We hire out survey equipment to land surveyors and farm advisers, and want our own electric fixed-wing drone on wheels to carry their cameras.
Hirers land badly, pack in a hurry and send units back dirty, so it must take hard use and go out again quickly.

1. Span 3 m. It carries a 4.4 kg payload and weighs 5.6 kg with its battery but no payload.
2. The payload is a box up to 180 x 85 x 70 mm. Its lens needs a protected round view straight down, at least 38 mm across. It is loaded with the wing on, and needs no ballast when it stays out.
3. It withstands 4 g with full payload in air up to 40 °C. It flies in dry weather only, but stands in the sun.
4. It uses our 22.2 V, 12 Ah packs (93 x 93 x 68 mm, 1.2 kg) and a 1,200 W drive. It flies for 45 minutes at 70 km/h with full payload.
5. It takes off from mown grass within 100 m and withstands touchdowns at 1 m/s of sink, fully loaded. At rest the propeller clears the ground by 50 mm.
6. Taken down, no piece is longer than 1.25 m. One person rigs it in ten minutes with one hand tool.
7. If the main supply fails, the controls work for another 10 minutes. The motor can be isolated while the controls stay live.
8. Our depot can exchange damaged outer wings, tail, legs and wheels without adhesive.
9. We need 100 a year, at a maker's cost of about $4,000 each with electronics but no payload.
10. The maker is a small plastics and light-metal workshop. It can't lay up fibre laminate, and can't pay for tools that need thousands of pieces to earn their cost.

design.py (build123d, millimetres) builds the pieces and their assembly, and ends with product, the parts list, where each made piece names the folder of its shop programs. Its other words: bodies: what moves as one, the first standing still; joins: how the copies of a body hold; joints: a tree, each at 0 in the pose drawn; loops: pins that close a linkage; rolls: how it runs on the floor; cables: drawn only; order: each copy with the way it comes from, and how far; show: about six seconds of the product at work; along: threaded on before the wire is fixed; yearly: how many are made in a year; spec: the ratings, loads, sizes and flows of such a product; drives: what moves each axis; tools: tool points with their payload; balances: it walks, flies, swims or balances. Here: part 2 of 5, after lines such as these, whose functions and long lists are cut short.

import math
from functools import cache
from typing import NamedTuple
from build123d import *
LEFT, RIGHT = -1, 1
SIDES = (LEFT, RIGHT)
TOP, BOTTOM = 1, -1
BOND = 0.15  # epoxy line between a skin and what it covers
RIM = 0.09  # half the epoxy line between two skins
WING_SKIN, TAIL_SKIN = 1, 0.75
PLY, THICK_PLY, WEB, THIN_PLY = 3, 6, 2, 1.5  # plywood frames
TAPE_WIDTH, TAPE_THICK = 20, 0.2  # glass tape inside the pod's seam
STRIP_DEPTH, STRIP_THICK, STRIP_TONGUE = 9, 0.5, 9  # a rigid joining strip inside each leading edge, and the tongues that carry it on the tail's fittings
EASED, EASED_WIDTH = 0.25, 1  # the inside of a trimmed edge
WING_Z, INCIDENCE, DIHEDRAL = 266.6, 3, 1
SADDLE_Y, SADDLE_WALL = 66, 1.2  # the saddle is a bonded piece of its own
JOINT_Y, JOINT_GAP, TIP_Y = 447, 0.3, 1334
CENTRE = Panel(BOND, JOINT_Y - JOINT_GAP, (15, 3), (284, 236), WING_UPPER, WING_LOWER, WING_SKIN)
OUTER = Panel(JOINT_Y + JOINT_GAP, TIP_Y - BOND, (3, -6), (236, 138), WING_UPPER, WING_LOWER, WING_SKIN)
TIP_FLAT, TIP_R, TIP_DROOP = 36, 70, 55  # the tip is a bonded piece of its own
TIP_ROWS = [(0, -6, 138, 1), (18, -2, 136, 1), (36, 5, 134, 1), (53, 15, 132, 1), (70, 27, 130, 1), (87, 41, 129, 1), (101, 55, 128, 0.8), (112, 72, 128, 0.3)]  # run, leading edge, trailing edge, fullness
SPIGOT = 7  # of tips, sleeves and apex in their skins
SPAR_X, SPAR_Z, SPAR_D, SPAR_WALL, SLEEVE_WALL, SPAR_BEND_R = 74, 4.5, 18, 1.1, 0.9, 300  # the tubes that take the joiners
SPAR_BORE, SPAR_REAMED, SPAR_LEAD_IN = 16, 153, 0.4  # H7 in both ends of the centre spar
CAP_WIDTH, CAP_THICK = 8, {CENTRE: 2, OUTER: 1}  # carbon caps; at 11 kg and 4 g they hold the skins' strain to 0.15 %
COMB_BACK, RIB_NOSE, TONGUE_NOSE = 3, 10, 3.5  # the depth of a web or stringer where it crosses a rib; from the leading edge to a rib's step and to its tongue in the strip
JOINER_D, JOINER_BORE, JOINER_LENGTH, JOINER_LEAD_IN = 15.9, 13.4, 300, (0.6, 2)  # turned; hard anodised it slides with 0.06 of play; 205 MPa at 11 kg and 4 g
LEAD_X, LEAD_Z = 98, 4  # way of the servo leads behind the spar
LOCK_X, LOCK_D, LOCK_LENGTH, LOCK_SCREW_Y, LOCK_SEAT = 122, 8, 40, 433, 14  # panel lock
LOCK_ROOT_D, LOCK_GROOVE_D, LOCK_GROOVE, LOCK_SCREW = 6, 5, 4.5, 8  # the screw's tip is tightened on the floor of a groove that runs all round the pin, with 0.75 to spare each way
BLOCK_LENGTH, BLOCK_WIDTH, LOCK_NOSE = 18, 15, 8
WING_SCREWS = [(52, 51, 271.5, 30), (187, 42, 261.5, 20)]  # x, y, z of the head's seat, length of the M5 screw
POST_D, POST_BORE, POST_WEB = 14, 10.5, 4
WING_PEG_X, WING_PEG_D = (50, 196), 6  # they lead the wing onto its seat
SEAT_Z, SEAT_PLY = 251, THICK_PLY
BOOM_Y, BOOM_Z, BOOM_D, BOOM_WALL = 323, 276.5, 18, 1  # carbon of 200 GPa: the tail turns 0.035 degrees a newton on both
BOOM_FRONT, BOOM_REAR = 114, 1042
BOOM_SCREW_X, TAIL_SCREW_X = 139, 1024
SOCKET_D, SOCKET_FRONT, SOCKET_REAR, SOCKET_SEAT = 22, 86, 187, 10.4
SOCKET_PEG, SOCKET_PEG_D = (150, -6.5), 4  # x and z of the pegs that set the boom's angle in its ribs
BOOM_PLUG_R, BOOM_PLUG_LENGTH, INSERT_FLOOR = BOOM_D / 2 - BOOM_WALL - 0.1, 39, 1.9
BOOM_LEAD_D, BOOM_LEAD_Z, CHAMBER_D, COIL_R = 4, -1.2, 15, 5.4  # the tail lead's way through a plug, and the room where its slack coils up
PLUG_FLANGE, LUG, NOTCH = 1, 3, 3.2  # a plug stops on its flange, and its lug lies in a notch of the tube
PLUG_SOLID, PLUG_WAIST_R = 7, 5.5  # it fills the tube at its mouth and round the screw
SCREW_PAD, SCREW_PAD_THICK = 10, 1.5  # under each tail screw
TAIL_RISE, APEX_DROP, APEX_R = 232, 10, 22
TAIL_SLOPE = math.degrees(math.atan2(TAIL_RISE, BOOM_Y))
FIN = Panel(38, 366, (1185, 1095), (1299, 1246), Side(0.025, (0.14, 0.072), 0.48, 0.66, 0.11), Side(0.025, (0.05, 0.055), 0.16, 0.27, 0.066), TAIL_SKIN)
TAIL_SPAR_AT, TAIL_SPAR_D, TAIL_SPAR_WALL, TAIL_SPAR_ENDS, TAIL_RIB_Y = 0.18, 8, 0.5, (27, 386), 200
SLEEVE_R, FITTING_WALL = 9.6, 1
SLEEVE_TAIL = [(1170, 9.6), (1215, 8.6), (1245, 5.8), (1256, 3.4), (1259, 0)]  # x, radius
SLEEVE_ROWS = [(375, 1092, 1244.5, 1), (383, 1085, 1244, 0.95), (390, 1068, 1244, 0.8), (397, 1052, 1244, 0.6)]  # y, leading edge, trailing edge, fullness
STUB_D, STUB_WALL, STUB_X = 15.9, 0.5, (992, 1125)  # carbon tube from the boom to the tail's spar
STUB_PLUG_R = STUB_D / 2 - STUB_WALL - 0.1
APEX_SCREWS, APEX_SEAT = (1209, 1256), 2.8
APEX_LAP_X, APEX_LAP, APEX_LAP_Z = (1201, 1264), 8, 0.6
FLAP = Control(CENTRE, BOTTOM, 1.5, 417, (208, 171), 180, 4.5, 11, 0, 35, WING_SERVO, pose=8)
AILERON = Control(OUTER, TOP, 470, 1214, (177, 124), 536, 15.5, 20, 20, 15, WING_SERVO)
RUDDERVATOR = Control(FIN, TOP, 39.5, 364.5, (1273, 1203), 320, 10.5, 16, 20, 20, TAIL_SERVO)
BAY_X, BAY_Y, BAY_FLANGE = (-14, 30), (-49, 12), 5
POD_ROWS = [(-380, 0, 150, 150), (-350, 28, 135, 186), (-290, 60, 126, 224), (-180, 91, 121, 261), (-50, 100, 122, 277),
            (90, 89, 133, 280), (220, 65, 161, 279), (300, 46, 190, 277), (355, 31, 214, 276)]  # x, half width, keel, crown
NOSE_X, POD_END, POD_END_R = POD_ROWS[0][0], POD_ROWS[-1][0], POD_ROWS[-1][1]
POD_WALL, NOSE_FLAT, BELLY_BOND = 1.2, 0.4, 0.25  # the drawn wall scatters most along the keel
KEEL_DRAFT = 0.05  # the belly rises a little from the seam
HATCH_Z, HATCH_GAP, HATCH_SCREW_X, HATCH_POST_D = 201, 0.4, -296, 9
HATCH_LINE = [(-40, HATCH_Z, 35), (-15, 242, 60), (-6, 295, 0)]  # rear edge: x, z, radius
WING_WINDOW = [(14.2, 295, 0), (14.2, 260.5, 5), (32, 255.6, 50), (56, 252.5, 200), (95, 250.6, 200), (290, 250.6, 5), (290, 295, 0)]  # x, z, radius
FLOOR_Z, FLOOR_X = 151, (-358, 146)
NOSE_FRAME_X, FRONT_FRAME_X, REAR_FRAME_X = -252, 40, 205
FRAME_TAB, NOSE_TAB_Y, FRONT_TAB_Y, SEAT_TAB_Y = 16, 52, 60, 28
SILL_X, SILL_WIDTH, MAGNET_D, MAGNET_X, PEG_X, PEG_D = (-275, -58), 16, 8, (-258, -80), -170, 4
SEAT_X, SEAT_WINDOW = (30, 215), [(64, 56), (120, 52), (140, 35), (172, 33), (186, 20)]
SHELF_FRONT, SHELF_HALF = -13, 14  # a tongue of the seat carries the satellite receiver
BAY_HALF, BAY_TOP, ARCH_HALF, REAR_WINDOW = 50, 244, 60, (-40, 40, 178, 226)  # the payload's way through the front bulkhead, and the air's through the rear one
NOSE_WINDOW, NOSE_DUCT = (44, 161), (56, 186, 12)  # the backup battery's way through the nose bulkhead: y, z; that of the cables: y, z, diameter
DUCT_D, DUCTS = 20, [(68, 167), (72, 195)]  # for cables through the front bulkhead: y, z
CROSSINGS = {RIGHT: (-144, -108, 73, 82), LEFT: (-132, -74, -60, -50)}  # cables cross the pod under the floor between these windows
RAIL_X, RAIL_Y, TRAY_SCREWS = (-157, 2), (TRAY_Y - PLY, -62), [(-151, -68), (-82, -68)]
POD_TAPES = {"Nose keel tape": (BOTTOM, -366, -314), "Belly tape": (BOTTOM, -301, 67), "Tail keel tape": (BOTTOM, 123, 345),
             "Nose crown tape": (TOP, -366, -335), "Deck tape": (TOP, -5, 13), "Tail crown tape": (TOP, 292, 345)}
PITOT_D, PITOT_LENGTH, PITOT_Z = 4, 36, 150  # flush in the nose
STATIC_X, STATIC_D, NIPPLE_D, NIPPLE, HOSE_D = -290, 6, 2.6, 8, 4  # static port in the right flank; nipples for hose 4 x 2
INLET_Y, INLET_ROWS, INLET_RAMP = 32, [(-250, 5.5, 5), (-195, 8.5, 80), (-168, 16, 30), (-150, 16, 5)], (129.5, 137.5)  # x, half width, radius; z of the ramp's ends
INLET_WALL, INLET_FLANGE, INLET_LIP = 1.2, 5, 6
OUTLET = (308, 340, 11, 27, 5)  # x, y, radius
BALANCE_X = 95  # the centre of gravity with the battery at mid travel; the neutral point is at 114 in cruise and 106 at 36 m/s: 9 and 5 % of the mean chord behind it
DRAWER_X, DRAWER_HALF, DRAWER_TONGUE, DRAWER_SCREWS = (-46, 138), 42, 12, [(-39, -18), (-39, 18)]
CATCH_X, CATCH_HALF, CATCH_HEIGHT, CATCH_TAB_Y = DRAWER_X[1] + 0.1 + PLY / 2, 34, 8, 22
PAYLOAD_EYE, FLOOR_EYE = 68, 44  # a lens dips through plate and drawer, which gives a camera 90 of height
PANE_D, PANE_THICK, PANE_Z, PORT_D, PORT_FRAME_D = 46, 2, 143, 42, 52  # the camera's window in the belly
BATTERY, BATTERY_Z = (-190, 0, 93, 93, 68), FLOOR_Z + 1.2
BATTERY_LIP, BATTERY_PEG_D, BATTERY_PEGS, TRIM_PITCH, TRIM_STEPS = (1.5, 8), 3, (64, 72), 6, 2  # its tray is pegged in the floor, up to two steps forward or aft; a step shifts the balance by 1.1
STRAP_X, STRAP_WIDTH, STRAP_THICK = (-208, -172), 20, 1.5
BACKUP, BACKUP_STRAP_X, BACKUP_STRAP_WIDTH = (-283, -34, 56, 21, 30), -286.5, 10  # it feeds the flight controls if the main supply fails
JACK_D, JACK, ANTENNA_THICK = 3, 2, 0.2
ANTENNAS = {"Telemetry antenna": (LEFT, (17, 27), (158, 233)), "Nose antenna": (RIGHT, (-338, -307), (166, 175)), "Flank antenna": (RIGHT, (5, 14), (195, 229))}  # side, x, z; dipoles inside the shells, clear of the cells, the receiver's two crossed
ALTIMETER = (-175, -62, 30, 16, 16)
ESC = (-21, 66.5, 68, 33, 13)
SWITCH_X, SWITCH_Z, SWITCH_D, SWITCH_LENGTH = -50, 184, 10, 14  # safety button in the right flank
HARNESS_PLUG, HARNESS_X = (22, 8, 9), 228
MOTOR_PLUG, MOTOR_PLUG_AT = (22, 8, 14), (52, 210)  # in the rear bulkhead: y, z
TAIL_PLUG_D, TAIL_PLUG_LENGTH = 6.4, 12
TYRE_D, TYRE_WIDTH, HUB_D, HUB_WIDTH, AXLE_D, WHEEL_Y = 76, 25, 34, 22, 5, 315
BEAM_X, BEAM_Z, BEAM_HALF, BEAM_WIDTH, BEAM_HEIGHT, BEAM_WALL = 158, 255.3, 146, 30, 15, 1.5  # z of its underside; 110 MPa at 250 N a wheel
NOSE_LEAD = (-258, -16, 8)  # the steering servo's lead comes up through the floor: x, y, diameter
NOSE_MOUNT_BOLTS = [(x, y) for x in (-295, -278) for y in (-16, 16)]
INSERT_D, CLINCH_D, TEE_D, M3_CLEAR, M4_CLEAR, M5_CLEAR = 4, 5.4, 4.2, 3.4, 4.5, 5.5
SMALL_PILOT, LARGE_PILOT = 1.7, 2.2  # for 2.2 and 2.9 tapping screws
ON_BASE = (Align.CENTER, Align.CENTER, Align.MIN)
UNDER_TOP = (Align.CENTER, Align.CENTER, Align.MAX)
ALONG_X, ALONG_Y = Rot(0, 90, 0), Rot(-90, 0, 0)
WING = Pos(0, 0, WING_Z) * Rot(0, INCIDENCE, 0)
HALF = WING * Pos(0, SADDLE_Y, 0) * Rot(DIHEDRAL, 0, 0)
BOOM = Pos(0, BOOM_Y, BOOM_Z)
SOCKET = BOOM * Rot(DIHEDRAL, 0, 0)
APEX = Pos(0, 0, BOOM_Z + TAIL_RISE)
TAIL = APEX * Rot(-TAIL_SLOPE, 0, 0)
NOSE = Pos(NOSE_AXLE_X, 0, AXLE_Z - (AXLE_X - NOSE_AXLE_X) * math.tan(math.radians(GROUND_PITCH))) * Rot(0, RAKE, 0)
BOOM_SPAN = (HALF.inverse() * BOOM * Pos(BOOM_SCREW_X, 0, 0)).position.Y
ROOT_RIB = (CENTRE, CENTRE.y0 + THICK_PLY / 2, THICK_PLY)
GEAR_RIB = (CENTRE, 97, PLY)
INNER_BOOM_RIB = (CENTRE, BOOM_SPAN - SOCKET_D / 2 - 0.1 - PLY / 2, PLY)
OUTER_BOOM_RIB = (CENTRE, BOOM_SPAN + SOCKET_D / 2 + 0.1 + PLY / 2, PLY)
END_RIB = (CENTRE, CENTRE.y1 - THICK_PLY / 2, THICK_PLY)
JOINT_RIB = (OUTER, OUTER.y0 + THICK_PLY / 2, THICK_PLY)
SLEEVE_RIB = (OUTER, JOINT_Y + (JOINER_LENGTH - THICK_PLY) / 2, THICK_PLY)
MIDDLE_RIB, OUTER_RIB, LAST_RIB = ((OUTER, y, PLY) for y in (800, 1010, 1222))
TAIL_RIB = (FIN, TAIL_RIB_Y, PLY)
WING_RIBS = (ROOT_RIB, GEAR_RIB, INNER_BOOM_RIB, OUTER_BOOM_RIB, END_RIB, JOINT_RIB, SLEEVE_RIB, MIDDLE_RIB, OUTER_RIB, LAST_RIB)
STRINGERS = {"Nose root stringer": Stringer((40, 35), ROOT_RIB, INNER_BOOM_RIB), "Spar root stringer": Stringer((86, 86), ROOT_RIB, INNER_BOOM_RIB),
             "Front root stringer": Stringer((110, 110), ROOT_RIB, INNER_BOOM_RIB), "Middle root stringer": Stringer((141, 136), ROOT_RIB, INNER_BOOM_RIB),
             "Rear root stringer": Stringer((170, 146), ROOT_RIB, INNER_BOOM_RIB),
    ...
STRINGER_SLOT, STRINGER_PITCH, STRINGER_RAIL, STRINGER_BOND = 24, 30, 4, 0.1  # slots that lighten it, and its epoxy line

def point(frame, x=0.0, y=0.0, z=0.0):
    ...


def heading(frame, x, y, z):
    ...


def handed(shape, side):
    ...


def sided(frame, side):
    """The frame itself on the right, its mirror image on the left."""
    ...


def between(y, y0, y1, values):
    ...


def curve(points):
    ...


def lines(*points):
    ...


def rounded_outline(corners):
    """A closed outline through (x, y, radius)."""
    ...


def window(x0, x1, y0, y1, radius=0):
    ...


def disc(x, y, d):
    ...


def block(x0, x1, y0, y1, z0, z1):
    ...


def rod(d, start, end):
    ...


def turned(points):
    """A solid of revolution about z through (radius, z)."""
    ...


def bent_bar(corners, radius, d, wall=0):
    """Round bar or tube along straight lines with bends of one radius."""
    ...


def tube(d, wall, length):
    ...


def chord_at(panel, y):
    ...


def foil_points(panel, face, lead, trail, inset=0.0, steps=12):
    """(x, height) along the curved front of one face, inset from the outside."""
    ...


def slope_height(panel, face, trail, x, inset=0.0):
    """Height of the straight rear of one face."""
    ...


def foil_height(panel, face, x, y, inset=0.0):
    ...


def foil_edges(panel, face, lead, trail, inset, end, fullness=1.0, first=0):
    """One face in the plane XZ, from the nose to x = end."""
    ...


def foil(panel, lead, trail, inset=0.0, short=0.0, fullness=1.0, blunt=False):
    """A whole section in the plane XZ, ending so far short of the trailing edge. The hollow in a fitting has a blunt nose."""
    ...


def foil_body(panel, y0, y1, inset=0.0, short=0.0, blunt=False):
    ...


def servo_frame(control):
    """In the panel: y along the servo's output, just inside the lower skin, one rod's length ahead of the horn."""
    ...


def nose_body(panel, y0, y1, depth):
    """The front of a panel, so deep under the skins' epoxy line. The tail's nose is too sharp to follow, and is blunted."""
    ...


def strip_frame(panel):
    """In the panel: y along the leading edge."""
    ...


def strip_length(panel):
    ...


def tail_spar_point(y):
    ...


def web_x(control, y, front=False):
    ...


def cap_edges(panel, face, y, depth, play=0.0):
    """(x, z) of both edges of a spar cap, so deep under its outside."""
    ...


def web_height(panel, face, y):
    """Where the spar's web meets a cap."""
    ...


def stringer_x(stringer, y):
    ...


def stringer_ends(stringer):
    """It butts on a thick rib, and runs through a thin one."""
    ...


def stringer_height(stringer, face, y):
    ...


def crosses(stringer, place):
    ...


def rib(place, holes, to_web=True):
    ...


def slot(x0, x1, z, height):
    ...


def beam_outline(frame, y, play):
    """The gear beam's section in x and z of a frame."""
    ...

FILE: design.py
def make_outer_rib():
    return rib(OUTER_RIB, [slot(36, 55, 3, 9), slot(73, 112, 1.5, 5)])


def make_last_rib():
    return rib(LAST_RIB, [slot(35, 55, 3, 8)], to_web=False)


def make_tail_rib():
    x = tail_spar_point(TAIL_RIB_Y).X
    return rib(TAIL_RIB, [slot(x - 4.65, x + 4.65, 0, TAIL_SPAR_D + 0.2), slot(x + 12, x + 50, 0.5, 5)])


WEB_ENDS = {FLAP: (CENTRE.y0 + 0.2, END_RIB[1] - THICK_PLY / 2 - 0.2), AILERON: (JOINT_RIB[1] + THICK_PLY / 2 + 0.2, LAST_RIB[1] - PLY / 2 - 0.2),
            RUDDERVATOR: (FIN.y0 + SPIGOT + 0.4, FIN.y1 - SPIGOT - 0.4)}


def web_frame(control):
    """In the panel: x along the web, y through it."""
    a, b = (Vector(web_x(control, y) - WEB / 2, y, 0) for y in WEB_ENDS[control])
    return Plane(a, x_dir=b - a, z_dir=(0, 0, 1)).location


def web(control):
    """The strip that closes a panel ahead of its hinge."""
    (y0, y1), frame = WEB_ENDS[control], web_frame(control)
    length = (y1 - y0) / heading(frame, 1, 0, 0).Y
    height = lambda face, y: foil_height(control.panel, face, web_x(control, y), y, control.panel.skin + BOND)
    with BuildPart() as piece:
        with BuildSketch(Plane.XZ):
            Polygon((0, height(BOTTOM, y0)), (length, height(BOTTOM, y1)), (length, height(TOP, y1)), (0, height(TOP, y0)), align=None)
            if control == FLAP:
                socket = point(frame.inverse() * HALF.inverse() * SOCKET, web_x(FLAP, BOOM_SPAN) - WEB / 2)
                with Locations((socket.X, socket.Z)):
                    Circle(SOCKET_D / 2 + 0.3, mode=Mode.SUBTRACT)
        extrude(amount=WEB / 2, both=True)
    return piece.part


def make_flap_web():
    return web(FLAP)


def make_aileron_web():
    return web(AILERON)


def make_tail_web():
    return web(RUDDERVATOR)


def centre_spar_corners():
    right = point(WING.inverse() * HALF, 0, CENTRE.y1, SPAR_Z)
    return [(0, -right.Y, right.Z), (0, 0, right.Z - right.Y * math.tan(math.radians(DIHEDRAL))), (0, right.Y, right.Z)]


def centre_spar_mouths():
    """At both ends of the tube, with z pointing into it."""
    left, middle, right = map(Vector, centre_spar_corners())
    return [Plane(end, x_dir=(1, 0, 0), z_dir=middle - end).location for end in (left, right)]


def make_centre_spar():
    with BuildPart() as spar:
        add(bent_bar(centre_spar_corners(), SPAR_BEND_R, SPAR_D, SPAR_WALL))
        with Locations(*centre_spar_mouths()):
            Cylinder(SPAR_BORE / 2, SPAR_REAMED, align=ON_BASE, mode=Mode.SUBTRACT)
            Cone(SPAR_BORE / 2 + SPAR_LEAD_IN, SPAR_BORE / 2 - 1, SPAR_LEAD_IN + 1, align=ON_BASE, mode=Mode.SUBTRACT)
    return spar.part


SPAR_ENDS = {CENTRE: (0, CENTRE.y1), OUTER: (OUTER.y0, LAST_RIB[1] + PLY / 2)}
SLEEVE_LENGTH = round(SLEEVE_RIB[1] + 5 - OUTER.y0)
TAIL_SPAR_LENGTH = round((tail_spar_point(TAIL_SPAR_ENDS[1]) - tail_spar_point(TAIL_SPAR_ENDS[0])).length)
TAIL_SPAR = Plane(tail_spar_point(TAIL_SPAR_ENDS[0]), x_dir=(0, 0, 1), z_dir=tail_spar_point(1) - tail_spar_point(0)).location


def make_spar_sleeve():
    return tube(SPAR_D, SLEEVE_WALL, SLEEVE_LENGTH)


def make_joiner():
    r, bore, (deep, long) = JOINER_D / 2, JOINER_BORE / 2, JOINER_LEAD_IN
    return turned([(bore, 0), (r - deep, 0), (r, long), (r, JOINER_LENGTH - long), (r - deep, JOINER_LENGTH), (bore, JOINER_LENGTH)])


def stations(y0, y1, count=4):
    return [between(k, 0, count, (y0, y1)) for k in range(count + 1)]


def cap_sections(panel, face, frame):
    corners = lambda y: [*cap_edges(panel, face, y, 0), *cap_edges(panel, face, y, CAP_THICK[panel])[::-1]]
    return [[point(frame, x, y, z) for x, z in corners(y)] for y in stations(*SPAR_ENDS[panel], 6)]


def make_centre_cap(face):
    """One strip from panel joint to panel joint, level inside the saddle."""
    right = cap_sections(CENTRE, face, WING.inverse() * HALF)
    left = [[Vector(p.X, -p.Y, p.Z) for p in section] for section in right[::-1]]
    return Solid.make_loft([Wire.make_polygon(section) for section in (*left, *right)], ruled=True)


def make_outer_cap(face, side):
    return handed(Solid.make_loft([Wire.make_polygon(section) for section in cap_sections(OUTER, face, Pos())], ruled=True), side)


def web_notches(panel):
    """A spar's web comes up from below between the ribs; one notch spans the boom's socket and both its ribs."""
    spans = [(y - thick / 2, y + thick / 2) for p, y, thick in WING_RIBS if p == panel and abs(y - BOOM_SPAN) > SOCKET_D]
    spans += [(INNER_BOOM_RIB[1] - PLY / 2, OUTER_BOOM_RIB[1] + PLY / 2)] * (panel == CENTRE)
    lean = math.tan(math.radians(DIHEDRAL)) * (panel == CENTRE)  # the centre's ribs lean with the dihedral
    outline = lambda y0, y1, z: rounded_outline([(y0 - 0.1, z, 0), (y1 + 0.1 + lean * COMB_BACK, z, 0), (y1 + 0.1 + lean * (40 - z + COMB_BACK), 40, 0), (y0 - 0.1, 40, 0)])
    return [outline(y0, y1, web_height(panel, BOTTOM, y0) + COMB_BACK) for y0, y1 in spans]


def make_centre_spar_web():
    tilt = Pos(SADDLE_Y, 0) * Rot(0, 0, DIHEDRAL)
    top, bottom = ([point(tilt, y, web_height(CENTRE, face, y)) for y in stations(*SPAR_ENDS[CENTRE])] for face in (TOP, BOTTOM))
    with BuildPart() as piece:
        with BuildSketch(Plane.YZ):
            add(Face(Wire([curve(top), curve(bottom), *lines(top[-1], bottom[-1]), *lines(bottom[0], Vector(0, bottom[0].Y), Vector(0, top[0].Y), top[0])])))
            add([tilt * notch for notch in web_notches(CENTRE)], mode=Mode.SUBTRACT)
            mirror(about=Plane.YZ)
        extrude(amount=WEB / 2, both=True)
    return piece.part


def make_outer_spar_web():
    top, bottom = ([Vector(y, web_height(OUTER, face, y)) for y in stations(*SPAR_ENDS[OUTER])] for face in (TOP, BOTTOM))
    with BuildPart() as piece:
        with BuildSketch(Plane.XZ):
            add(between_walls(top, bottom))
            add(web_notches(OUTER), mode=Mode.SUBTRACT)
        extrude(amount=WEB / 2, both=True)
    return piece.part


def stringer_frame(stringer):
    """In the panel: x along the stringer, y through it."""
    a, b = (Vector(stringer_x(stringer, y), y, 0) for y in stringer_ends(stringer))
    return Plane(a, x_dir=b - a, z_dir=(0, 0, 1)).location


def stringer_gaps(stringer):
    """(y0, y1, z) up to which it is cut away: over the ribs, and over a servo, its lead and the main gear."""
    gaps = [(y - thick / 2 - 0.15, y + thick / 2 + 0.15, stringer_height(stringer, TOP, y) - COMB_BACK) for _, y, thick in (p for p in WING_RIBS if crosses(stringer, p))]
    if stringer.first == OUTER_BOOM_RIB or stringer.x[0] < LEAD_X:
        return gaps
    servo = servo_frame(FLAP if stringer.first == ROOT_RIB else AILERON).position
    bay = (servo.Y + BAY_Y[0] - BAY_FLANGE - 5, servo.Y + BAY_Y[1] + BAY_FLANGE + 4, servo.Z + 7.5)
    if stringer.first == JOINT_RIB:
        return [*gaps, bay]
    if stringer.x[0] < servo.X + BAY_X[0]:
        return [*gaps, (GEAR_RIB[1] + 6, bay[0] + 6, bay[2] + 2)]
    beam = point(HALF.inverse(), stringer.x[0], SADDLE_Y, BEAM_Z + BEAM_HEIGHT + 0.1)
    return [*gaps, bay, (0, GEAR_RIB[1], beam.Z)]


def stringer_slots(stringer):
    """(y, z, height) of the slots that lighten it between its gaps."""
    (y0, y1), slots = stringer_ends(stringer), []
    for start, end, _ in [*sorted(stringer_gaps(stringer)), (y1, y1, 0)]:
        count = int((start - y0 - STRINGER_RAIL) // STRINGER_PITCH)
        for y in ((y0 + start) / 2 + (k - (count - 1) / 2) * STRINGER_PITCH for k in range(count)):
            low, high = (stringer_height(stringer, face, y) for face in (BOTTOM, TOP))
            slots.append((y, (low + high) / 2, math.floor(high - low - 2 * STRINGER_RAIL)))
        y0 = max(y0, end)
    return [(y, z, height) for y, z, height in slots if height >= STRINGER_RAIL]


def make_stringer(name):
    stringer = STRINGERS[name]
    ends, slant = stringer_ends(stringer), heading(stringer_frame(stringer), 1, 0, 0).Y
    along = lambda y: (y - ends[0]) / slant
    top, bottom = ([Vector(along(y), stringer_height(stringer, face, y)) for y in stations(*ends)] for face in (TOP, BOTTOM))
    with BuildPart() as piece:
        with BuildSketch(Plane.XZ):
            add(between_walls(top, bottom))
            add([window(along(y0), along(y1), -40, z) for y0, y1, z in stringer_gaps(stringer)], mode=Mode.SUBTRACT)
            for y, z, height in stringer_slots(stringer):
                with Locations((along(y), z)):
                    SlotOverall(STRINGER_SLOT, height, mode=Mode.SUBTRACT)
        extrude(amount=THIN_PLY / 2, both=True)
    return piece.part


def make_tail_spar():
    return tube(TAIL_SPAR_D, TAIL_SPAR_WALL, TAIL_SPAR_LENGTH)


def pin_guide(d):
    """Fills the wing's depth behind a rib at the panel joint, round the lock pin."""
    xs, y = (LOCK_X - BLOCK_LENGTH / 2, LOCK_X + BLOCK_LENGTH / 2), JOINT_RIB[1] + THICK_PLY / 2 + BLOCK_WIDTH
    with BuildPart() as piece:
        with BuildSketch(Plane.XZ):
            Polygon(*[(x - LOCK_X, foil_height(OUTER, face, x, y, WING_SKIN + 0.5)) for face, row in ((BOTTOM, xs), (TOP, xs[::-1])) for x in row], align=None)
            with Locations((0, LEAD_Z)):
                Circle(d / 2 + 0.1, mode=Mode.SUBTRACT)
        extrude(amount=BLOCK_WIDTH / 2, both=True)
    return piece.part


def make_pin_block():
    """Holds the lock pin's root in the outer panel"""
    return pin_guide(LOCK_ROOT_D)


def make_lock_block():
    """Guides the lock pin's nose in the centre wing, and takes the lock screw's insert."""
    with BuildPart() as piece:
        add(pin_guide(LOCK_D))
        with Locations((0, 0, LEAD_Z)):
            Cylinder(INSERT_D / 2, LOCK_SEAT, align=ON_BASE, mode=Mode.SUBTRACT)
        with Locations((0, 0, LOCK_SEAT)):
            Cylinder(3.2, 5, align=ON_BASE, mode=Mode.SUBTRACT)
    return piece.part


LOCK_SHOULDER = round(OUTER.y0 - LOCK_SCREW_Y + LOCK_NOSE, 1)


def make_lock_pin():
    """Round all over, so that it needs no clocking; its shoulder on the joint rib sets the groove along the span"""
    r, root = LOCK_D / 2, LOCK_ROOT_D / 2
    with BuildPart() as pin:
        add(turned([(0, 0), (r - 1, 0), (r, 1), (r, LOCK_SHOULDER), (root, LOCK_SHOULDER), (root, LOCK_LENGTH - 0.5), (root - 0.5, LOCK_LENGTH), (0, LOCK_LENGTH)]))
        with Locations((0, 0, LOCK_NOSE - LOCK_GROOVE / 2)):
            add(tube(2 * LOCK_D, LOCK_D - LOCK_GROOVE_D / 2, LOCK_GROOVE), mode=Mode.SUBTRACT)
    return pin.part

# ---------------------------------------------------------------- wing tips, saddle and boom sockets


def tip_station(run):
    turn = min(max(run - TIP_FLAT, 0) / TIP_R, math.radians(TIP_DROOP))
    bend = Pos(0, TIP_Y + min(run, TIP_FLAT), -TIP_R) * Rot(-math.degrees(turn), 0, 0) * Pos(0, 0, TIP_R)
    return bend * Pos(0, max(run - TIP_FLAT - turn * TIP_R, 0), 0)


@cache
def wing_tip():
    with BuildPart() as tip:
        add(Solid.make_loft([tip_station(run) * foil(OUTER, lead, trail, fullness=full) for run, lead, trail, full in TIP_ROWS]))
        add(Solid.make_loft([tip_station(max(run, 2)) * foil(OUTER, lead, trail, FITTING_WALL, 9, blunt=True) for run, lead, trail, _ in TIP_ROWS[:6]]), mode=Mode.SUBTRACT)
        add(foil_body(OUTER, TIP_Y - SPIGOT, TIP_Y + 1, WING_SKIN + BOND, 10))
        add(foil_body(OUTER, TIP_Y - SPIGOT - 1, TIP_Y + 3, WING_SKIN + BOND + FITTING_WALL, 22, blunt=True), mode=Mode.SUBTRACT)
    return tip.part


def make_wing_tip(side):
    return handed(wing_tip(), side)


def saddle_section(y, inset):
    """The root aerofoil, raised toward the middle to the pod's back and blended into it."""
    lead, trail = chord_at(CENTRE, 0)

    def rise(x, z):
        at, total = point(WING, x, 0, z), 0
        for shift, weight in ((-10, 1), (-5, 2), (0, 3), (5, 2), (10, 1)):
            over = pod_back(at.X, abs(y) + shift + inset) - at.Z - inset
            total += weight * (max(over, 0) + max(5 - abs(over), 0) ** 2 / 20) / 9
        return total * (1 - (y / SADDLE_Y) ** 8)

    end = trail - 10 * inset
    points = foil_points(CENTRE, TOP, lead, trail, inset)
    points += [(x, slope_height(CENTRE, TOP, trail, x, inset)) for x in (between(k, 0, 3, (points[-1][0], end)) for k in (1, 2, 3))]
    back = [Vector(x, 0, z + rise(x, z) + 0.1 * (z == 0)) for x, z in points]
    back[-1] += Vector((4.3 + 9 * inset) * math.tanh(rise(*points[-1]) / (5 + 9 * inset)), 0, 0)
    front, rear = foil_edges(CENTRE, BOTTOM, lead, trail, inset, end)
    outline = Wire([curve(back), Edge.make_line(back[-1], rear @ 1), rear.reversed(), front.reversed(), Edge.make_line(front @ 0, back[0])])
    return WING * Pos(0, y, 0) * Rot(DIHEDRAL * y / SADDLE_Y, 0, 0) * outline


def saddle_body(inset=0.0):
    return Solid.make_loft([saddle_section((SADDLE_Y - 2 * inset) * k / 9, inset) for k in range(-9, 10)])


def make_wing_saddle():
    """The middle of the wing, which carries the pod's back over it and takes the four wing screws."""
    screws = [(x, s * y, seat) for x, y, seat, _ in WING_SCREWS for s in SIDES]
    with BuildPart() as room:
        add(saddle_body(SADDLE_WALL))
        with Locations(*[(x, y, SEAT_Z) for x, y, _ in screws]):
            Cylinder(POST_D / 2, 90, mode=Mode.SUBTRACT)
        with Locations(*[(x, math.copysign(abs(y) + SADDLE_Y / 2, y), SEAT_Z) for x, y, _ in screws]):  # a web from each post to the end wall
            Box(POST_WEB, SADDLE_Y, 90, mode=Mode.SUBTRACT)
        with Locations(*[(BEAM_X + 3, y, SEAT_Z) for _, y, _ in screws[2:]]):  # cheeks carry the gear beam's load to the rear posts and the seat
            Box(BEAM_WIDTH + 18, POST_WEB, 90, mode=Mode.SUBTRACT)
        with Locations((HARNESS_X, 0, SEAT_Z)):
            Box(HARNESS_PLUG[1] + 4, HARNESS_PLUG[0] + 4, 2 * HARNESS_PLUG[2] - 4, mode=Mode.SUBTRACT)
    with BuildPart() as saddle:
        add(saddle_body())
        add(room.part, mode=Mode.SUBTRACT)
        with Locations(*[(x, y, SEAT_Z) for x, y, _ in screws[:2]]):  # feet under the curved nose
            Cylinder(POST_D / 2 - 0.5, 7, align=ON_BASE)
        with Locations(*[(x, 0, SEAT_Z - SEAT_PLY + 1) for x in WING_PEG_X]):
            add(turned([(0, 0), (WING_PEG_D / 2 - 1.5, 0), (WING_PEG_D / 2, 2), (WING_PEG_D / 2, 11), (0, 11)]))
        for x, y, seat in screws:
            with Locations((x, y, seat)):
                Cylinder(POST_BORE / 2, 30, align=ON_BASE, mode=Mode.SUBTRACT)
                Cylinder(M5_CLEAR / 2, 60, mode=Mode.SUBTRACT)
        with BuildSketch(Plane(WING * Plane.XZ.location)):  # the spar comes up into it
            a, b = cap_edges(CENTRE, TOP, 0, -0.1, 0.1)
            add(rounded_outline([(a[0], -40, 0), (b[0], -40, 0), (*b, 0), (*a, 0)]))
            add(slot(-40, SPAR_Z + SPAR_D / 2 + 0.1, -SPAR_X, SPAR_D + 0.2).rotate(Axis.Z, 90))
            add(slot(89, 110, 5, 12))
            add(beam_outline(WING, 0, 0.15))
        extrude(amount=SADDLE_Y + 2, both=True, mode=Mode.SUBTRACT)
        add(block(SPAR_X, BEAM_X - BEAM_WIDTH / 2 - 8, -45, 45, 240, SEAT_Z + 6), mode=Mode.SUBTRACT)
        with Locations((HARNESS_X, 0, SEAT_Z)):
            Box(HARNESS_PLUG[1] + 0.2, HARNESS_PLUG[0] + 0.2, 2 * HARNESS_PLUG[2], mode=Mode.SUBTRACT)
    return saddle.part


def make_boom_socket():
    """Holds the boom between two ribs and passes its loads into the spar"""
    local, r = SOCKET.inverse() * HALF, SOCKET_D / 2
    spar, floor = point(local, SPAR_X, BOOM_SPAN, SPAR_Z), point(local, BOOM_SCREW_X, BOOM_SPAN, foil_height(CENTRE, BOTTOM, BOOM_SCREW_X, BOOM_SPAN, WING_SKIN + 0.4)).Z
    with BuildPart() as socket:
        add(rod(SOCKET_D, (SOCKET_FRONT, 0, 0), (SOCKET_REAR, 0, 0)))
        add(block(BOOM_FRONT, web_x(FLAP, BOOM_SPAN + r, True) - 2, -r, r, -r + 1, -3))
        add(block(BOOM_FRONT, web_x(FLAP, BOOM_SPAN + r, True) - 2, -4, 4, floor, -r + 2))
        add(rod(SPAR_D + 3.6, (spar.X, -r, spar.Z), (spar.X, r, spar.Z)))
        add(block(spar.X, SOCKET_FRONT + 1, -7, 7, spar.Z - 6, spar.Z + 10))
        add(rod(SOCKET_PEG_D, *[(SOCKET_PEG[0], s * (r + PLY - 0.2), SOCKET_PEG[1]) for s in SIDES]))
        add(rod(SPAR_D + 0.2, (spar.X, -20, spar.Z), (spar.X, 20, spar.Z)), mode=Mode.SUBTRACT)
        add(rod(BOOM_D + 0.2, (BOOM_FRONT - PLUG_FLANGE, 0, 0), (SOCKET_REAR, 0, 0)), mode=Mode.SUBTRACT)
        add(rod(CHAMBER_D, (SOCKET_FRONT + 1, 0, 0), (BOOM_FRONT, 0, 0)), mode=Mode.SUBTRACT)
        add(block(SOCKET_FRONT + 1, SOCKET_FRONT + 11, -20, 20, -4, 4), mode=Mode.SUBTRACT)  # the tail's lead comes in here
        with Locations(Pos(SOCKET_REAR - 0.5, 0, 0) * ALONG_X):
            Cone(BOOM_D / 2 + 0.1, BOOM_D / 2 + 0.6, 0.5, align=ON_BASE, mode=Mode.SUBTRACT)
        with Locations((BOOM_SCREW_X, 0, 0)):
            Cylinder(M3_CLEAR / 2, SOCKET_D, align=ON_BASE, mode=Mode.SUBTRACT)
        with Locations((BOOM_SCREW_X, 0, SOCKET_SEAT)):
            Cylinder(3.3, 3, align=ON_BASE, mode=Mode.SUBTRACT)
    return socket.part


def screw_plug(radius, flange_d, screw_x):
    """Fills a carbon tube's front, so that its lock screw can't crush it. It takes that screw's insert, and the lead's connector against a shoulder"""
    seat, neck = TAIL_PLUG_LENGTH - PLUG_FLANGE, screw_x - PLUG_SOLID
    with BuildPart() as plug:
        add(ALONG_X * turned([(0, -PLUG_FLANGE), (flange_d / 2 - 0.5, -PLUG_FLANGE), (flange_d / 2, 0.5 - PLUG_FLANGE), (flange_d / 2, 0), (radius, 0),
                              (radius, PLUG_SOLID), (PLUG_WAIST_R, PLUG_SOLID), (PLUG_WAIST_R, neck), (radius, neck),
                              (radius, BOOM_PLUG_LENGTH - 0.5), (radius - 0.5, BOOM_PLUG_LENGTH), (0, BOOM_PLUG_LENGTH)]))
        add(block(0, LUG - 0.3, -LUG / 2, LUG / 2, -flange_d, 0) & rod(flange_d, (0, 0, 0), (LUG, 0, 0)))
        add([rod(TAIL_PLUG_D + 0.2, (-PLUG_FLANGE, 0, 0), (seat, 0, 0)), rod(BOOM_LEAD_D, (seat, 0, BOOM_LEAD_Z), (BOOM_PLUG_LENGTH, 0, BOOM_LEAD_Z))], mode=Mode.SUBTRACT)
        with Locations((screw_x, 0, INSERT_FLOOR)):
            Cylinder(INSERT_D / 2, 8, align=ON_BASE, mode=Mode.SUBTRACT)
    return plug.part


def make_boom_plug():
    return screw_plug(BOOM_PLUG_R, BOOM_D - 0.4, BOOM_SCREW_X - BOOM_FRONT)


def make_stub_plug():
    return screw_plug(STUB_PLUG_R, STUB_D - 0.4, TAIL_SCREW_X - STUB_X[0])


def drilled_tube(d, wall, x0, x1, screws, notches):
    """Drilled on top for its screws, and notched underneath at its ends."""
    with BuildPart() as piece:
        add(ALONG_X * tube(d, wall, x1 - x0))
        with Locations(*[(x - x0, 0, 0) for x in screws]):
            Cylinder(M3_CLEAR / 2, d, align=ON_BASE, mode=Mode.SUBTRACT)
        with Locations(*[(x - x0, 0, 0) for x in notches]):
            Box(2 * LUG, NOTCH, d, align=UNDER_TOP, mode=Mode.SUBTRACT)
    return piece.part


def make_boom():
    return drilled_tube(BOOM_D, BOOM_WALL, BOOM_FRONT, BOOM_REAR, (BOOM_SCREW_X, TAIL_SCREW_X), (BOOM_FRONT,))


def make_tail_stub():
    return drilled_tube(STUB_D, STUB_WALL, *STUB_X, (TAIL_SCREW_X,), STUB_X)


def make_screw_pad():
    """A flat seat on the boom for the tail screw's head."""
    with BuildPart() as pad:
        with Locations((0, 0, BOOM_D / 2 + SCREW_PAD_THICK)):
            Box(SCREW_PAD, SCREW_PAD, BOOM_D / 2, align=UNDER_TOP)
        fillet(pad.edges().filter_by(Axis.Z), 1)
        add(rod(BOOM_D, (-SCREW_PAD, 0, 0), (SCREW_PAD, 0, 0)), mode=Mode.SUBTRACT)
        Hole(M3_CLEAR / 2)
    return pad.part


# ---------------------------------------------------------------- tail fittings


def fin_spigot(y0, y1):
    return foil_body(FIN, y0, y1, TAIL_SKIN + BOND, chord_at(FIN, y0)[1] - web_x(RUDDERVATOR, y0))


def fin_pocket(y0, y1):
    """The hollow through the spigot of a tail fitting."""
    return foil_body(FIN, y0, y1, TAIL_SKIN + BOND + FITTING_WALL, chord_at(FIN, y0)[1] - web_x(RUDDERVATOR, y0, True), blunt=True)


def fin_tongue(y0, y1):
    """It stands out of a spigot's nose and carries the end of the nose strip."""
    return nose_body(FIN, y0, y1, STRIP_THICK + 0.1) & strip_frame(FIN) * block(TONGUE_NOSE, STRIP_DEPTH - 1, -20, strip_length(FIN) + 20, -20, 20)


def tail_spar_boss():
    """The spar's seat, on a web between both faces."""
    ends = (-1.5, TAIL_SPAR_LENGTH + 1.5)
    return TAIL_SPAR * (rod(TAIL_SPAR_D + 2.2, (0, 0, ends[0]), (0, 0, ends[1])) + block(-14, 14, -0.8, 0.8, *ends))


def tail_spar_bore():
    return rod(TAIL_SPAR_D + 0.2, point(TAIL_SPAR, 0, 0, -0.5), point(TAIL_SPAR, 0, 0, TAIL_SPAR_LENGTH + 0.5))


@cache
def tail_sleeve():
    """The foot of a tail panel: a slim pod round the stub that plugs into the boom."""
    local, start = BOOM.inverse() * TAIL, FIN.y1 + BOND
    rows = [(start, *chord_at(FIN, start), 1), *SLEEVE_ROWS]
    with BuildPart() as room:
        add(ALONG_X * turned([(0, STUB_X[1]), (SLEEVE_R - FITTING_WALL, STUB_X[1]), *[(r - FITTING_WALL, x) for x, r in SLEEVE_TAIL[:-1]], (0, SLEEVE_TAIL[-2][0])]))
        add(local * Solid.make_loft([Pos(0, y + 1.5, 0) * foil(FIN, lead + 4, trail, FITTING_WALL, 18, full, blunt=True) for y, lead, trail, full in rows[:-1]], ruled=True))
        add(local * fin_pocket(FIN.y1 - SPIGOT - 1, start + 3))
        add(local * tail_spar_boss(), mode=Mode.SUBTRACT)
    with BuildPart() as sleeve:
        with BuildSketch():
            with BuildLine():
                Polyline(SLEEVE_TAIL[-1], (BOOM_REAR, 0), (BOOM_REAR, SLEEVE_R), SLEEVE_TAIL[0])
                Spline(*SLEEVE_TAIL[:-1])
                RadiusArc(SLEEVE_TAIL[-2], SLEEVE_TAIL[-1], 3.5)
            make_face()
        revolve(axis=Axis.X)
        add(local * Solid.make_loft([Pos(0, y, 0) * foil(FIN, lead, trail, fullness=full) for y, lead, trail, full in rows]))
        add(local * fin_spigot(FIN.y1 - SPIGOT, start + 1))
        add(room.part, mode=Mode.SUBTRACT)
        add(local * tail_spar_bore(), mode=Mode.SUBTRACT)
        add(rod(STUB_D + 0.2, (BOOM_REAR, 0, 0), (STUB_X[1] + 1, 0, 0)), mode=Mode.SUBTRACT)
        add(block(STUB_X[1] - LUG, STUB_X[1] + 2, -LUG / 2, LUG / 2, 0.6 - SLEEVE_R, 1.2 - STUB_D / 2))  # the stub's notch stops on this lug
        add(local * fin_tongue(FIN.y1 - SPIGOT - STRIP_TONGUE, FIN.y1 - SPIGOT + 2))
    return sleeve.part


def make_tail_sleeve(side):
    return handed(tail_sleeve(), side)


@cache
def apex_body(inset=0.0):
    """Both panels' sections carried round two bends into a narrow flat."""
    slope = math.radians(TAIL_SLOPE)
    tangent = APEX_R * math.tan(slope / 2)
    flat, foot, arc = APEX_DROP / math.tan(slope) - tangent, APEX_DROP / math.sin(slope) + tangent, APEX_R * slope
    total, sections = flat + arc + FIN.y0 - BOND - foot - inset, []
    for k in range(-7, 8):
        run = total * abs(k) / 7
        turn = min(max(run - flat, 0) / APEX_R, slope)
        at = Pos(0, min(run, flat), -APEX_DROP - APEX_R) * Rot(-math.degrees(turn), 0, 0) * Pos(0, max(run - flat - arc, 0), APEX_R)
        y = FIN.y0 - BOND - total / 2 * (1 - (run / total) ** 2)
        sections.append(sided(at, -1 if k < 0 else 1) * foil(FIN, *chord_at(FIN, y), inset, 15 * inset, blunt=inset > 0))
    return Solid.make_loft(sections)


def make_apex(side):
    """Half of the tail's top: the left half laps over the right, and two screws join them."""
    local, lap = APEX.inverse() * TAIL, APEX_LAP_Z - APEX_DROP
    own, other = [(-60, lap), (lap, 10)][::side]
    with BuildPart() as room:
        add(apex_body(FITTING_WALL + 0.1))
        add(block(1100, 1400, -60, APEX_LAP + 1.5, -60, 10), mode=Mode.SUBTRACT)
        add(local * fin_pocket(FIN.y0 - 3, FIN.y0 + SPIGOT + 1))
        add(local * tail_spar_boss(), mode=Mode.SUBTRACT)
    with BuildPart() as apex:
        add(apex_body())
        add(block(1100, 1400, -60, 0.1, -60, 10) - block(*APEX_LAP_X, -APEX_LAP, 1, *own), mode=Mode.SUBTRACT)
        add(block(APEX_LAP_X[0] - 0.2, APEX_LAP_X[1] + 0.2, -1, APEX_LAP + 0.2, *other), mode=Mode.SUBTRACT)
        add(local * fin_spigot(FIN.y0 - 1, FIN.y0 + SPIGOT))
        add(room.part, mode=Mode.SUBTRACT)
        add(local * tail_spar_bore(), mode=Mode.SUBTRACT)
        add(apex_body(FITTING_WALL + 0.4) & block(APEX_SCREWS[0] + 7, APEX_SCREWS[1] - 7, 1.5 - APEX_LAP, APEX_LAP - 1.5, -60, 10), mode=Mode.SUBTRACT)  # a pocket between the screws
        add(local * fin_tongue(FIN.y0 + SPIGOT - 2, FIN.y0 + SPIGOT + STRIP_TONGUE))
        with Locations(*[(x, 0, -APEX_DROP) for x in APEX_SCREWS]):
            Cylinder((INSERT_D if side == RIGHT else M3_CLEAR) / 2, 20, mode=Mode.SUBTRACT)
            with Locations((0, 0, APEX_SEAT)):
                Cylinder(3.6, 10, align=ON_BASE, mode=Mode.SUBTRACT)
    return handed(apex.part, side)


# ---------------------------------------------------------------- pod


@cache
def pod_guide():
    """Half width, keel and crown as one fair curve over the root of the distance from the nose."""
    return Edge.make_spline([row[1:] for row in POD_ROWS], parameters=[math.sqrt(row[0] - NOSE_X) for row in POD_ROWS]).geom_adaptor()


def pod_section(x):
    """Half width, keel, widest line, crown, and the fullness above and below: widest low down, and round at the tail."""
    half, keel, crown = pod_guide().Value(math.sqrt(x - NOSE_X)).Coord()
    full = math.tanh((POD_END - x) / 150)
    return half, keel, keel + (crown - keel) * (0.5 - 0.1 * full), crown, 2 + 0.2 * full, 2 + 0.6 * full


def pod_point(x, angle):
    half, keel, widest, crown, above, below = pod_section(x)
    c, s = math.cos(math.radians(angle)), math.sin(math.radians(angle))
    power, height = (above, crown - widest) if s > 0 else (below, widest - keel)
    reach = (abs(c) ** power + abs(s) ** power) ** (-1 / power)
    return Vector(x, half * reach * c, widest + height * reach * s * (1 - KEEL_DRAFT * reach * abs(c) * (s < 0)))


def pod_back(x, y):
    half, _, widest, crown, above, _ = pod_section(x)
    return widest + (crown - widest) * max(1 - (abs(y) / half) ** above, 0) ** (1 / above)


def pod_ring(x, inset, angles):
    points = []
    for angle in angles:
        at = pod_point(x, angle)
        around = (pod_point(x, angle + 0.1) - pod_point(x, angle - 0.1)).normalized()
        outward = Vector(0, around.Z, -around.Y)
        flare = (pod_point(x + 0.05, angle) - pod_point(x - 0.05, angle)).dot(outward) / 0.1
        points.append(at - outward * inset * math.hypot(1, flare))
    return points


def pod_stations(inset, end):
    first, last = math.sqrt(NOSE_FLAT + 1.5 * inset), math.sqrt(end - NOSE_X)
    return [NOSE_X + between(k, 0, 35, (first, last)) ** 2 for k in range(36)]


@cache
def pod_half(inset=0.0):
    """The right half of the pod, running on past the seam and past the tail."""
    sections = []
    for x in pod_stations(inset, POD_END + 6 + inset):
        ring = pod_ring(x, inset, range(-90, 91, 9))
        keel, crown = Vector(x, -3 - inset, ring[0].Z - 0.1), Vector(x, -3 - inset, ring[-1].Z + 0.1)
        sections.append(Wire([curve(ring), *lines(ring[-1], crown, keel, ring[0])]))
    return Solid.make_loft(sections)


@cache
def pod_top(inset=0.0):
    """The pod's front above its widest line, in one face."""
    rings = [pod_ring(x, inset, range(-18, 199, 9)) for x in pod_stations(inset, 10 + inset)[4:]]
    return Solid.make_loft([Wire([curve(ring), Edge.make_line(ring[-1], ring[0])]) for ring in rings])


def hatch_outline(play):
    """The hatch in x and z; with play it is the opening."""
    (x0, z0, r0), (x1, z1, r1), (x2, z2, _) = HATCH_LINE
    return rounded_outline([(NOSE_X - 10, z0 - play, 5), (x0 + play / 2, z0 - play, r0 + play), (x1 + play, z1, r1 + play), (x2 + play, z2, 5), (NOSE_X - 10, z2, 5)])


def pod_frame(x, angle):
    """On the pod's outside, with z pointing out."""
    around, along = pod_point(x, angle + 0.1) - pod_point(x, angle - 0.1), pod_point(x + 0.05, angle) - pod_point(x - 0.05, angle)
    return Plane(pod_point(x, angle), x_dir=along, z_dir=around.cross(along)).location


HATCH_SCREW, STATIC_PORT = pod_frame(HATCH_SCREW_X, 90), pod_frame(STATIC_X, 9)


def inlet_outline(out=0.0, lip=0.0):
    """A flush inlet seen from below: narrow in front, and widest at its throat."""
    (x0, *nose), *middle, (x1, *throat) = INLET_ROWS
    rows = [(x0 - out, nose[0], nose[1] + out), *middle, (x1 + lip, throat[0], 0 if lip else throat[1])]
    return rounded_outline([(x, INLET_Y + s * (half + out), radius) for s in SIDES for x, half, radius in rows[::s]])


def belly_openings():
    """Cooling air in and out, and the camera's window."""
    return {"air inlet": inlet_outline(), "air outlet": window(*OUTLET), "camera window": disc(BALANCE_X, 0, PORT_D)}


def pod_holes(side):
    """Holes drilled in a shell: diameter, a point outside, a point inside."""
    holes = [(AXLE_D + 3, tuple(point(NOSE, 0, 0, 100)), tuple(point(NOSE, 0, 0, 116))), (PITOT_D + 0.2, (NOSE_X - 2, 0, PITOT_Z), (NOSE_X + 5, 0, PITOT_Z))]
    if side == LEFT:
        holes.append((20, (*ALTIMETER[:2], 122), (*ALTIMETER[:2], 146)))
    else:
        holes.append((SWITCH_D + 0.2, (SWITCH_X, pod_section(SWITCH_X)[0] + 2, SWITCH_Z), (SWITCH_X, pod_section(SWITCH_X)[0] - 6, SWITCH_Z)))
        holes.append((STATIC_D + 0.2, tuple(point(STATIC_PORT, z=1)), tuple(point(STATIC_PORT, z=-5))))
    return holes


def belly_top(opening):
    """A height over the belly and under the widest line, all along an opening."""
    return round(pod_section(opening.bounding_box().max.X)[1] + 24)


@cache
def pod_shell():
    with BuildPart() as piece:
        add(pod_half())
        add(block(NOSE_X - 5, POD_END, RIM, 120, 100, 300), mode=Mode.INTERSECT)
        add(pod_half(POD_WALL), mode=Mode.SUBTRACT)
        with BuildSketch(Plane.XZ):
            add([hatch_outline(HATCH_GAP), rounded_outline(WING_WINDOW)])
        extrude(amount=120, both=True, mode=Mode.SUBTRACT)
        for opening in belly_openings().values():
            extrude(opening, amount=belly_top(opening), mode=Mode.SUBTRACT)
            margin = Solid.extrude(Face(opening.outer_wire().offset_2d(EASED_WIDTH)), (0, 0, belly_top(opening)))
            add(pod_half(POD_WALL - EASED) & margin, mode=Mode.SUBTRACT)
    return piece.part


def make_pod_shell(side):
    with BuildPart() as piece:
        add(handed(pod_shell(), side))
        add([rod(*hole) for hole in pod_holes(side)], mode=Mode.SUBTRACT)
    return piece.part


def make_hatch():
    with BuildPart() as hatch:
        with BuildSketch(Plane.XZ):
            add(hatch_outline(-HATCH_GAP))
        extrude(amount=120, both=True)
        add(pod_top(), mode=Mode.INTERSECT)
        add(pod_top(POD_WALL), mode=Mode.SUBTRACT)
        add(HATCH_SCREW * rod(M3_CLEAR, (0, 0, 1), (0, 0, -4)), mode=Mode.SUBTRACT)
    return hatch.part


def make_hatch_post():
    with BuildPart() as post:
        add(HATCH_SCREW * rod(HATCH_POST_D, (0, 0, 0), (0, 0, -30)))
        add(pod_top(POD_WALL + BOND), mode=Mode.INTERSECT)
        split(bisect_by=Plane.XY.offset(HATCH_Z + PLY))
        add(HATCH_SCREW * rod(LARGE_PILOT, (0, 0, 0), (0, 0, -12)), mode=Mode.SUBTRACT)
    return post.part


def belly(x0, x1, inset):
    """The room over a stretch of the right shell's belly."""
    rings = [pod_ring(x, POD_WALL + BELLY_BOND + inset, range(-90, -17, 9)) for x in stations(x0, x1, 6)]
    return Solid.make_loft([Wire([curve(ring), *lines(ring[-1], Vector(ring[0].X, 0, ring[-1].Z), ring[0])]) for ring in rings])


@cache
def air_inlet():
    """The ramp and side walls of a flush inlet, bonded over its opening"""
    x0, x1 = INLET_ROWS[0][0], INLET_ROWS[-1][0]
    ramp = lambda over: Plane((x0, 0, INLET_RAMP[0] + over), z_dir=(INLET_RAMP[1] - INLET_RAMP[0], 0, x0 - x1))
    under_ramp = lambda outline, over: split(Solid.extrude(outline, (0, 0, FLOOR_Z)), ramp(over), mode=Mode.PRIVATE)
    with BuildPart() as inlet:
        extrude(inlet_outline(INLET_FLANGE, INLET_LIP), amount=FLOOR_Z)
        add(belly(x0 - 10, x1 + 10, 1), mode=Mode.SUBTRACT)
        add(under_ramp(inlet_outline(INLET_WALL, INLET_LIP), INLET_WALL))
        add(belly(x0 - 10, x1 + 10, 0), mode=Mode.INTERSECT)
        add(under_ramp(inlet_outline(0, INLET_LIP + 1), 0), mode=Mode.SUBTRACT)
    return inlet.part


def make_air_inlet(side):
    return handed(air_inlet(), side)


def make_window_frame():
    """Holds the camera's pane between floor and belly"""
    bore, seat, outside, top = PORT_D / 2, PANE_D / 2 + 0.15, PORT_FRAME_D / 2, FLOOR_Z - PLY
    with BuildPart() as frame:
        with Locations((BALANCE_X, 0, 0)):
            add(turned([(bore, 120), (outside, 120), (outside, top), (seat, top), (seat, PANE_Z), (bore, PANE_Z)]))
        add(belly(BALANCE_X - 40, BALANCE_X + 40, 0), mode=Mode.INTERSECT)
        mirror(about=Plane.XZ)
    return frame.part


def make_pod_tape(name):
    """Laid inside the right shell's edge; the left shell closes over its free half"""
    face, x0, x1 = POD_TAPES[name]

    def section(x):
        reach = math.degrees(math.asin(TAPE_WIDTH / 2 / pod_section(x)[0]))
        outside, inside = (pod_ring(x, POD_WALL + BOND + depth, [face * 90 + reach * k / 2 for k in range(-2, 3)]) for depth in (0, TAPE_THICK))
        return Wire.make_polygon([*outside, *inside[::-1]])

    return Solid.make_loft([section(x) for x in stations(x0, x1, 8)])


# ---------------------------------------------------------------- the pod's frame


def pod_angle(x, z):
    """Where the inside of the shell and its epoxy line reaches that height."""
    low, high = -90, 90
    for _ in range(16):
        middle = (low + high) / 2
        low, high = (middle, high) if pod_ring(x, POD_WALL + BOND, [middle])[0].Z < z else (low, middle)
    return low


@cache
def pod_width(x, z):
    """Half the width inside the shell and its epoxy line."""
    return pod_ring(x, POD_WALL + BOND, [pod_angle(x, z)])[0].Y


def make_antenna(name):
    """A flexible printed dipole, stuck to the inside of a shell."""
    side, xs, zs = ANTENNAS[name]

    def section(x):
        outside, inside = (pod_ring(x, POD_WALL + BOND + depth, stations(*[pod_angle(x, z) for z in zs], 10)) for depth in (0, ANTENNA_THICK))
        return Wire.make_polygon([*outside, *inside[::-1]])

    return handed(Solid.make_loft([section(x) for x in stations(*xs)]), side)


def pod_line(x0, x1, z, inward=0.0, steps=12):
    return [Vector(x, pod_width(x, z) - inward) for x in (between(k, 0, steps, (x0, x1)) for k in range(steps + 1))]


def between_walls(right, left=None):
    """The face between a curve and another, or its own mirror image."""
    left = (left or [Vector(p.X, -p.Y) for p in right])[::-1]
    face = Face(Wire([curve(right), Edge.make_line(right[-1], left[0]), curve(left), Edge.make_line(left[-1], right[0])]))
    return face if face.normal_at().Z > 0 else -face


def deck_outline(x0, x1, z, inward=0.0, steps=12):
    return between_walls(pod_line(x0, x1, z, inward, steps))


def frame_outline(x, z0, z1):
    """A cross section of the pod in y and z, between two heights."""
    right = [Vector(pod_width(x, z), z) for z in (between(k, 0, 14, (z0, z1)) for k in range(15))]
    return between_walls(right, [Vector(-p.X, p.Y) for p in right])

def tabs(y, z0, z1):
    return [window(s * y - FRAME_TAB / 2, s * y + FRAME_TAB / 2, z0, z1) for s in SIDES]


def tab_slots(x, y, thick=THICK_PLY):
    return [window(x - thick / 2 - 0.1, x + thick / 2 + 0.1, s * y - FRAME_TAB / 2 - 0.1, s * y + FRAME_TAB / 2 + 0.1) for s in SIDES]


def plate(outline, holes, thick=PLY):
    """A level plate whose top is z = 0."""
    with BuildPart() as piece:
        with BuildSketch():
            add(outline)
            if holes:
                add(holes, mode=Mode.SUBTRACT)
        extrude(amount=-thick)
    return piece.part


def bulkhead(outline, holes, thick=THICK_PLY):
    with BuildPart() as piece:
        with BuildSketch(Plane.YZ):
            add(outline)
            add(holes, mode=Mode.SUBTRACT)
        extrude(amount=thick / 2, both=True)
    return piece.part


def footprint(unit, play=0.0, radius=0):
    x, y, length, width, _ = unit
    return window(x - length / 2 - play, x + length / 2 + play, y - width / 2 - play, y + width / 2 + play, radius)


def strap_slots(unit, x, width):
    return [window(x - width / 2 - 1, x + width / 2 + 1, *sorted(unit[1] + s * (unit[3] / 2 + out) for out in (0, 3))) for s in SIDES]


def battery_pegs():
    return [(s * BATTERY_PEGS[0] / 2, t * BATTERY_PEGS[1] / 2) for s in SIDES for t in SIDES]


def make_floor():
    leg, pitot_end = point(NOSE, 0, 0, 128), NOSE_X + PITOT_LENGTH
    holes = [disc(leg.X, 0, 9), slot(NOSE_X, pitot_end + 5, 0, PITOT_D + 0.1), window(pitot_end, pitot_end + 26, -5, 11, 2), footprint(ALTIMETER, 0.2), disc(*NOSE_LEAD),
             *tab_slots(NOSE_FRAME_X, NOSE_TAB_Y, PLY), *tab_slots(FRONT_FRAME_X, FRONT_TAB_Y), *tab_slots(CATCH_X, CATCH_TAB_Y, PLY),
             *[disc(x, y, TEE_D) for x, y in (*NOSE_MOUNT_BOLTS, *TRAY_SCREWS, *DRAWER_SCREWS)], disc(BALANCE_X, 0, FLOOR_EYE),
             *[hole for x in STRAP_X for hole in strap_slots(BATTERY, x, STRAP_WIDTH)], *strap_slots(BACKUP, BACKUP_STRAP_X, BACKUP_STRAP_WIDTH),
             *[disc(BATTERY[0] + x + k * TRIM_PITCH, y, BATTERY_PEG_D + 0.3) for x, y in battery_pegs() for k in range(-TRIM_STEPS, TRIM_STEPS + 1)],
             *[window(*crossing, 3) for crossing in CROSSINGS.values()],
             window(-220, -160, -26, 26, 8), window(-144, -54, -26, 26, 8), window(-16, 62, -20, 20, 8), footprint((*ESC[:2], 44, 15, 0), radius=6)]
    return plate(deck_outline(*FLOOR_X, FLOOR_Z - PLY, steps=60), holes)


def make_battery_tray():
    """Its lips hold the pack fore and aft, and its pegs drop into the floor's rows of holes; the straps hold both down."""
    (_, _, length, width, _), (lip, high), base = BATTERY, BATTERY_LIP, BATTERY_Z - FLOOR_Z
    with BuildPart() as tray:
        Box(length + 0.4 + 2 * lip, width - 8, base + high, align=ON_BASE)
        with Locations((0, 0, base)):
            Box(length + 0.4, width, high, align=ON_BASE, mode=Mode.SUBTRACT)
        with BuildSketch():
            RectangleRounded(length - 24, BATTERY_PEGS[1] - 16, 8)
        extrude(amount=base, mode=Mode.SUBTRACT)
        with Locations(*battery_pegs()):
            add(turned([(0, -PLY), (BATTERY_PEG_D / 2 - 0.5, -PLY), (BATTERY_PEG_D / 2, 0.5 - PLY), (BATTERY_PEG_D / 2, 0), (0, 0)]))
    return tray.part


def make_nose_bulkhead():
    """It carries the sills."""
    (half, low), (y, z, d) = NOSE_WINDOW, NOSE_DUCT
    outline = [frame_outline(NOSE_FRAME_X - PLY / 2, FLOOR_Z, HATCH_Z - PLY), *tabs(NOSE_TAB_Y, FLOOR_Z - PLY, FLOOR_Z)]
    return bulkhead(outline, [window(-half, half, low, HATCH_Z + 10, 3), *[disc(s * y, z, d) for s in SIDES]], PLY)


def make_front_bulkhead():
    """An arch over the payload, whose top lies in a slot of the wing's seat; its feet guide the drawer."""
    outline = [frame_outline(FRONT_FRAME_X + THICK_PLY / 2, FLOOR_Z, SEAT_Z - SEAT_PLY), *tabs(FRONT_TAB_Y, FLOOR_Z - PLY, FLOOR_Z), window(-ARCH_HALF, ARCH_HALF, SEAT_Z - SEAT_PLY, SEAT_Z)]
    holes = [window(-BAY_HALF, BAY_HALF, FLOOR_Z + 6, BAY_TOP, 3), window(-DRAWER_HALF - 0.3, DRAWER_HALF + 0.3, FLOOR_Z - 1, FLOOR_Z + 7), *[disc(s * y, z, DUCT_D) for y, z in DUCTS for s in SIDES]]
    return bulkhead(outline, holes)


def make_rear_bulkhead():
    """The motor's socket sits in its right flank, and the wing's harness passes its left."""
    x, (y, z) = REAR_FRAME_X + THICK_PLY / 2, MOTOR_PLUG_AT
    outline = [frame_outline(x, pod_section(x)[1] + 9, SEAT_Z - SEAT_PLY), *tabs(SEAT_TAB_Y, SEAT_Z - SEAT_PLY, SEAT_Z)]
    return bulkhead(outline, [window(*REAR_WINDOW, 8), *[footprint((s * y, z, MOTOR_PLUG[1], MOTOR_PLUG[0], 0), 0.1) for s in SIDES]])


def make_wing_seat():
    """One plate over both bulkheads, so that the wing's four nuts and two pegs keep their pitch."""
    shelf = rounded_outline([(SHELF_FRONT, -SHELF_HALF, 4), (SEAT_X[0], -SHELF_HALF, 0), (SEAT_X[0], SHELF_HALF, 0), (SHELF_FRONT, SHELF_HALF, 4)])
    holes = [footprint((FRONT_FRAME_X, 0, THICK_PLY, 2 * ARCH_HALF, 0), 0.1), *tab_slots(REAR_FRAME_X, SEAT_TAB_Y), *[disc(x, s * y, 6.7) for x, y, _, _ in WING_SCREWS for s in SIDES],
             *[disc(x, 0, WING_PEG_D + 0.4) for x in WING_PEG_X], rounded_outline([(x, s * y, 8) for s in SIDES for x, y in SEAT_WINDOW[::s]])]
    return plate([deck_outline(*SEAT_X, SEAT_Z, 0.5), shelf], holes, SEAT_PLY)


def sill_spot(x):
    return x, round(pod_width(x, HATCH_Z + PLY) - SILL_WIDTH / 2, 1)


def sill_holes(side):
    return [disc(x, side * y, d) for (x, y), d in (*[(sill_spot(x), MAGNET_D + 0.1) for x in MAGNET_X], (sill_spot(PEG_X), PEG_D + 0.2))]


def make_sill():
    """The ledge that the hatch rests on."""
    return plate(between_walls(pod_line(*SILL_X, HATCH_Z - HATCH_GAP), pod_line(*SILL_X, HATCH_Z, SILL_WIDTH + 1)), sill_holes(RIGHT))


def make_hatch_frame():
    x0, x1 = SILL_X[0] - 19, SILL_X[1] - 4
    return plate(deck_outline(x0, x1, HATCH_Z + PLY), [deck_outline(x0 + 18, x1 + 2, HATCH_Z + PLY, SILL_WIDTH), *sill_holes(LEFT), *sill_holes(RIGHT)])
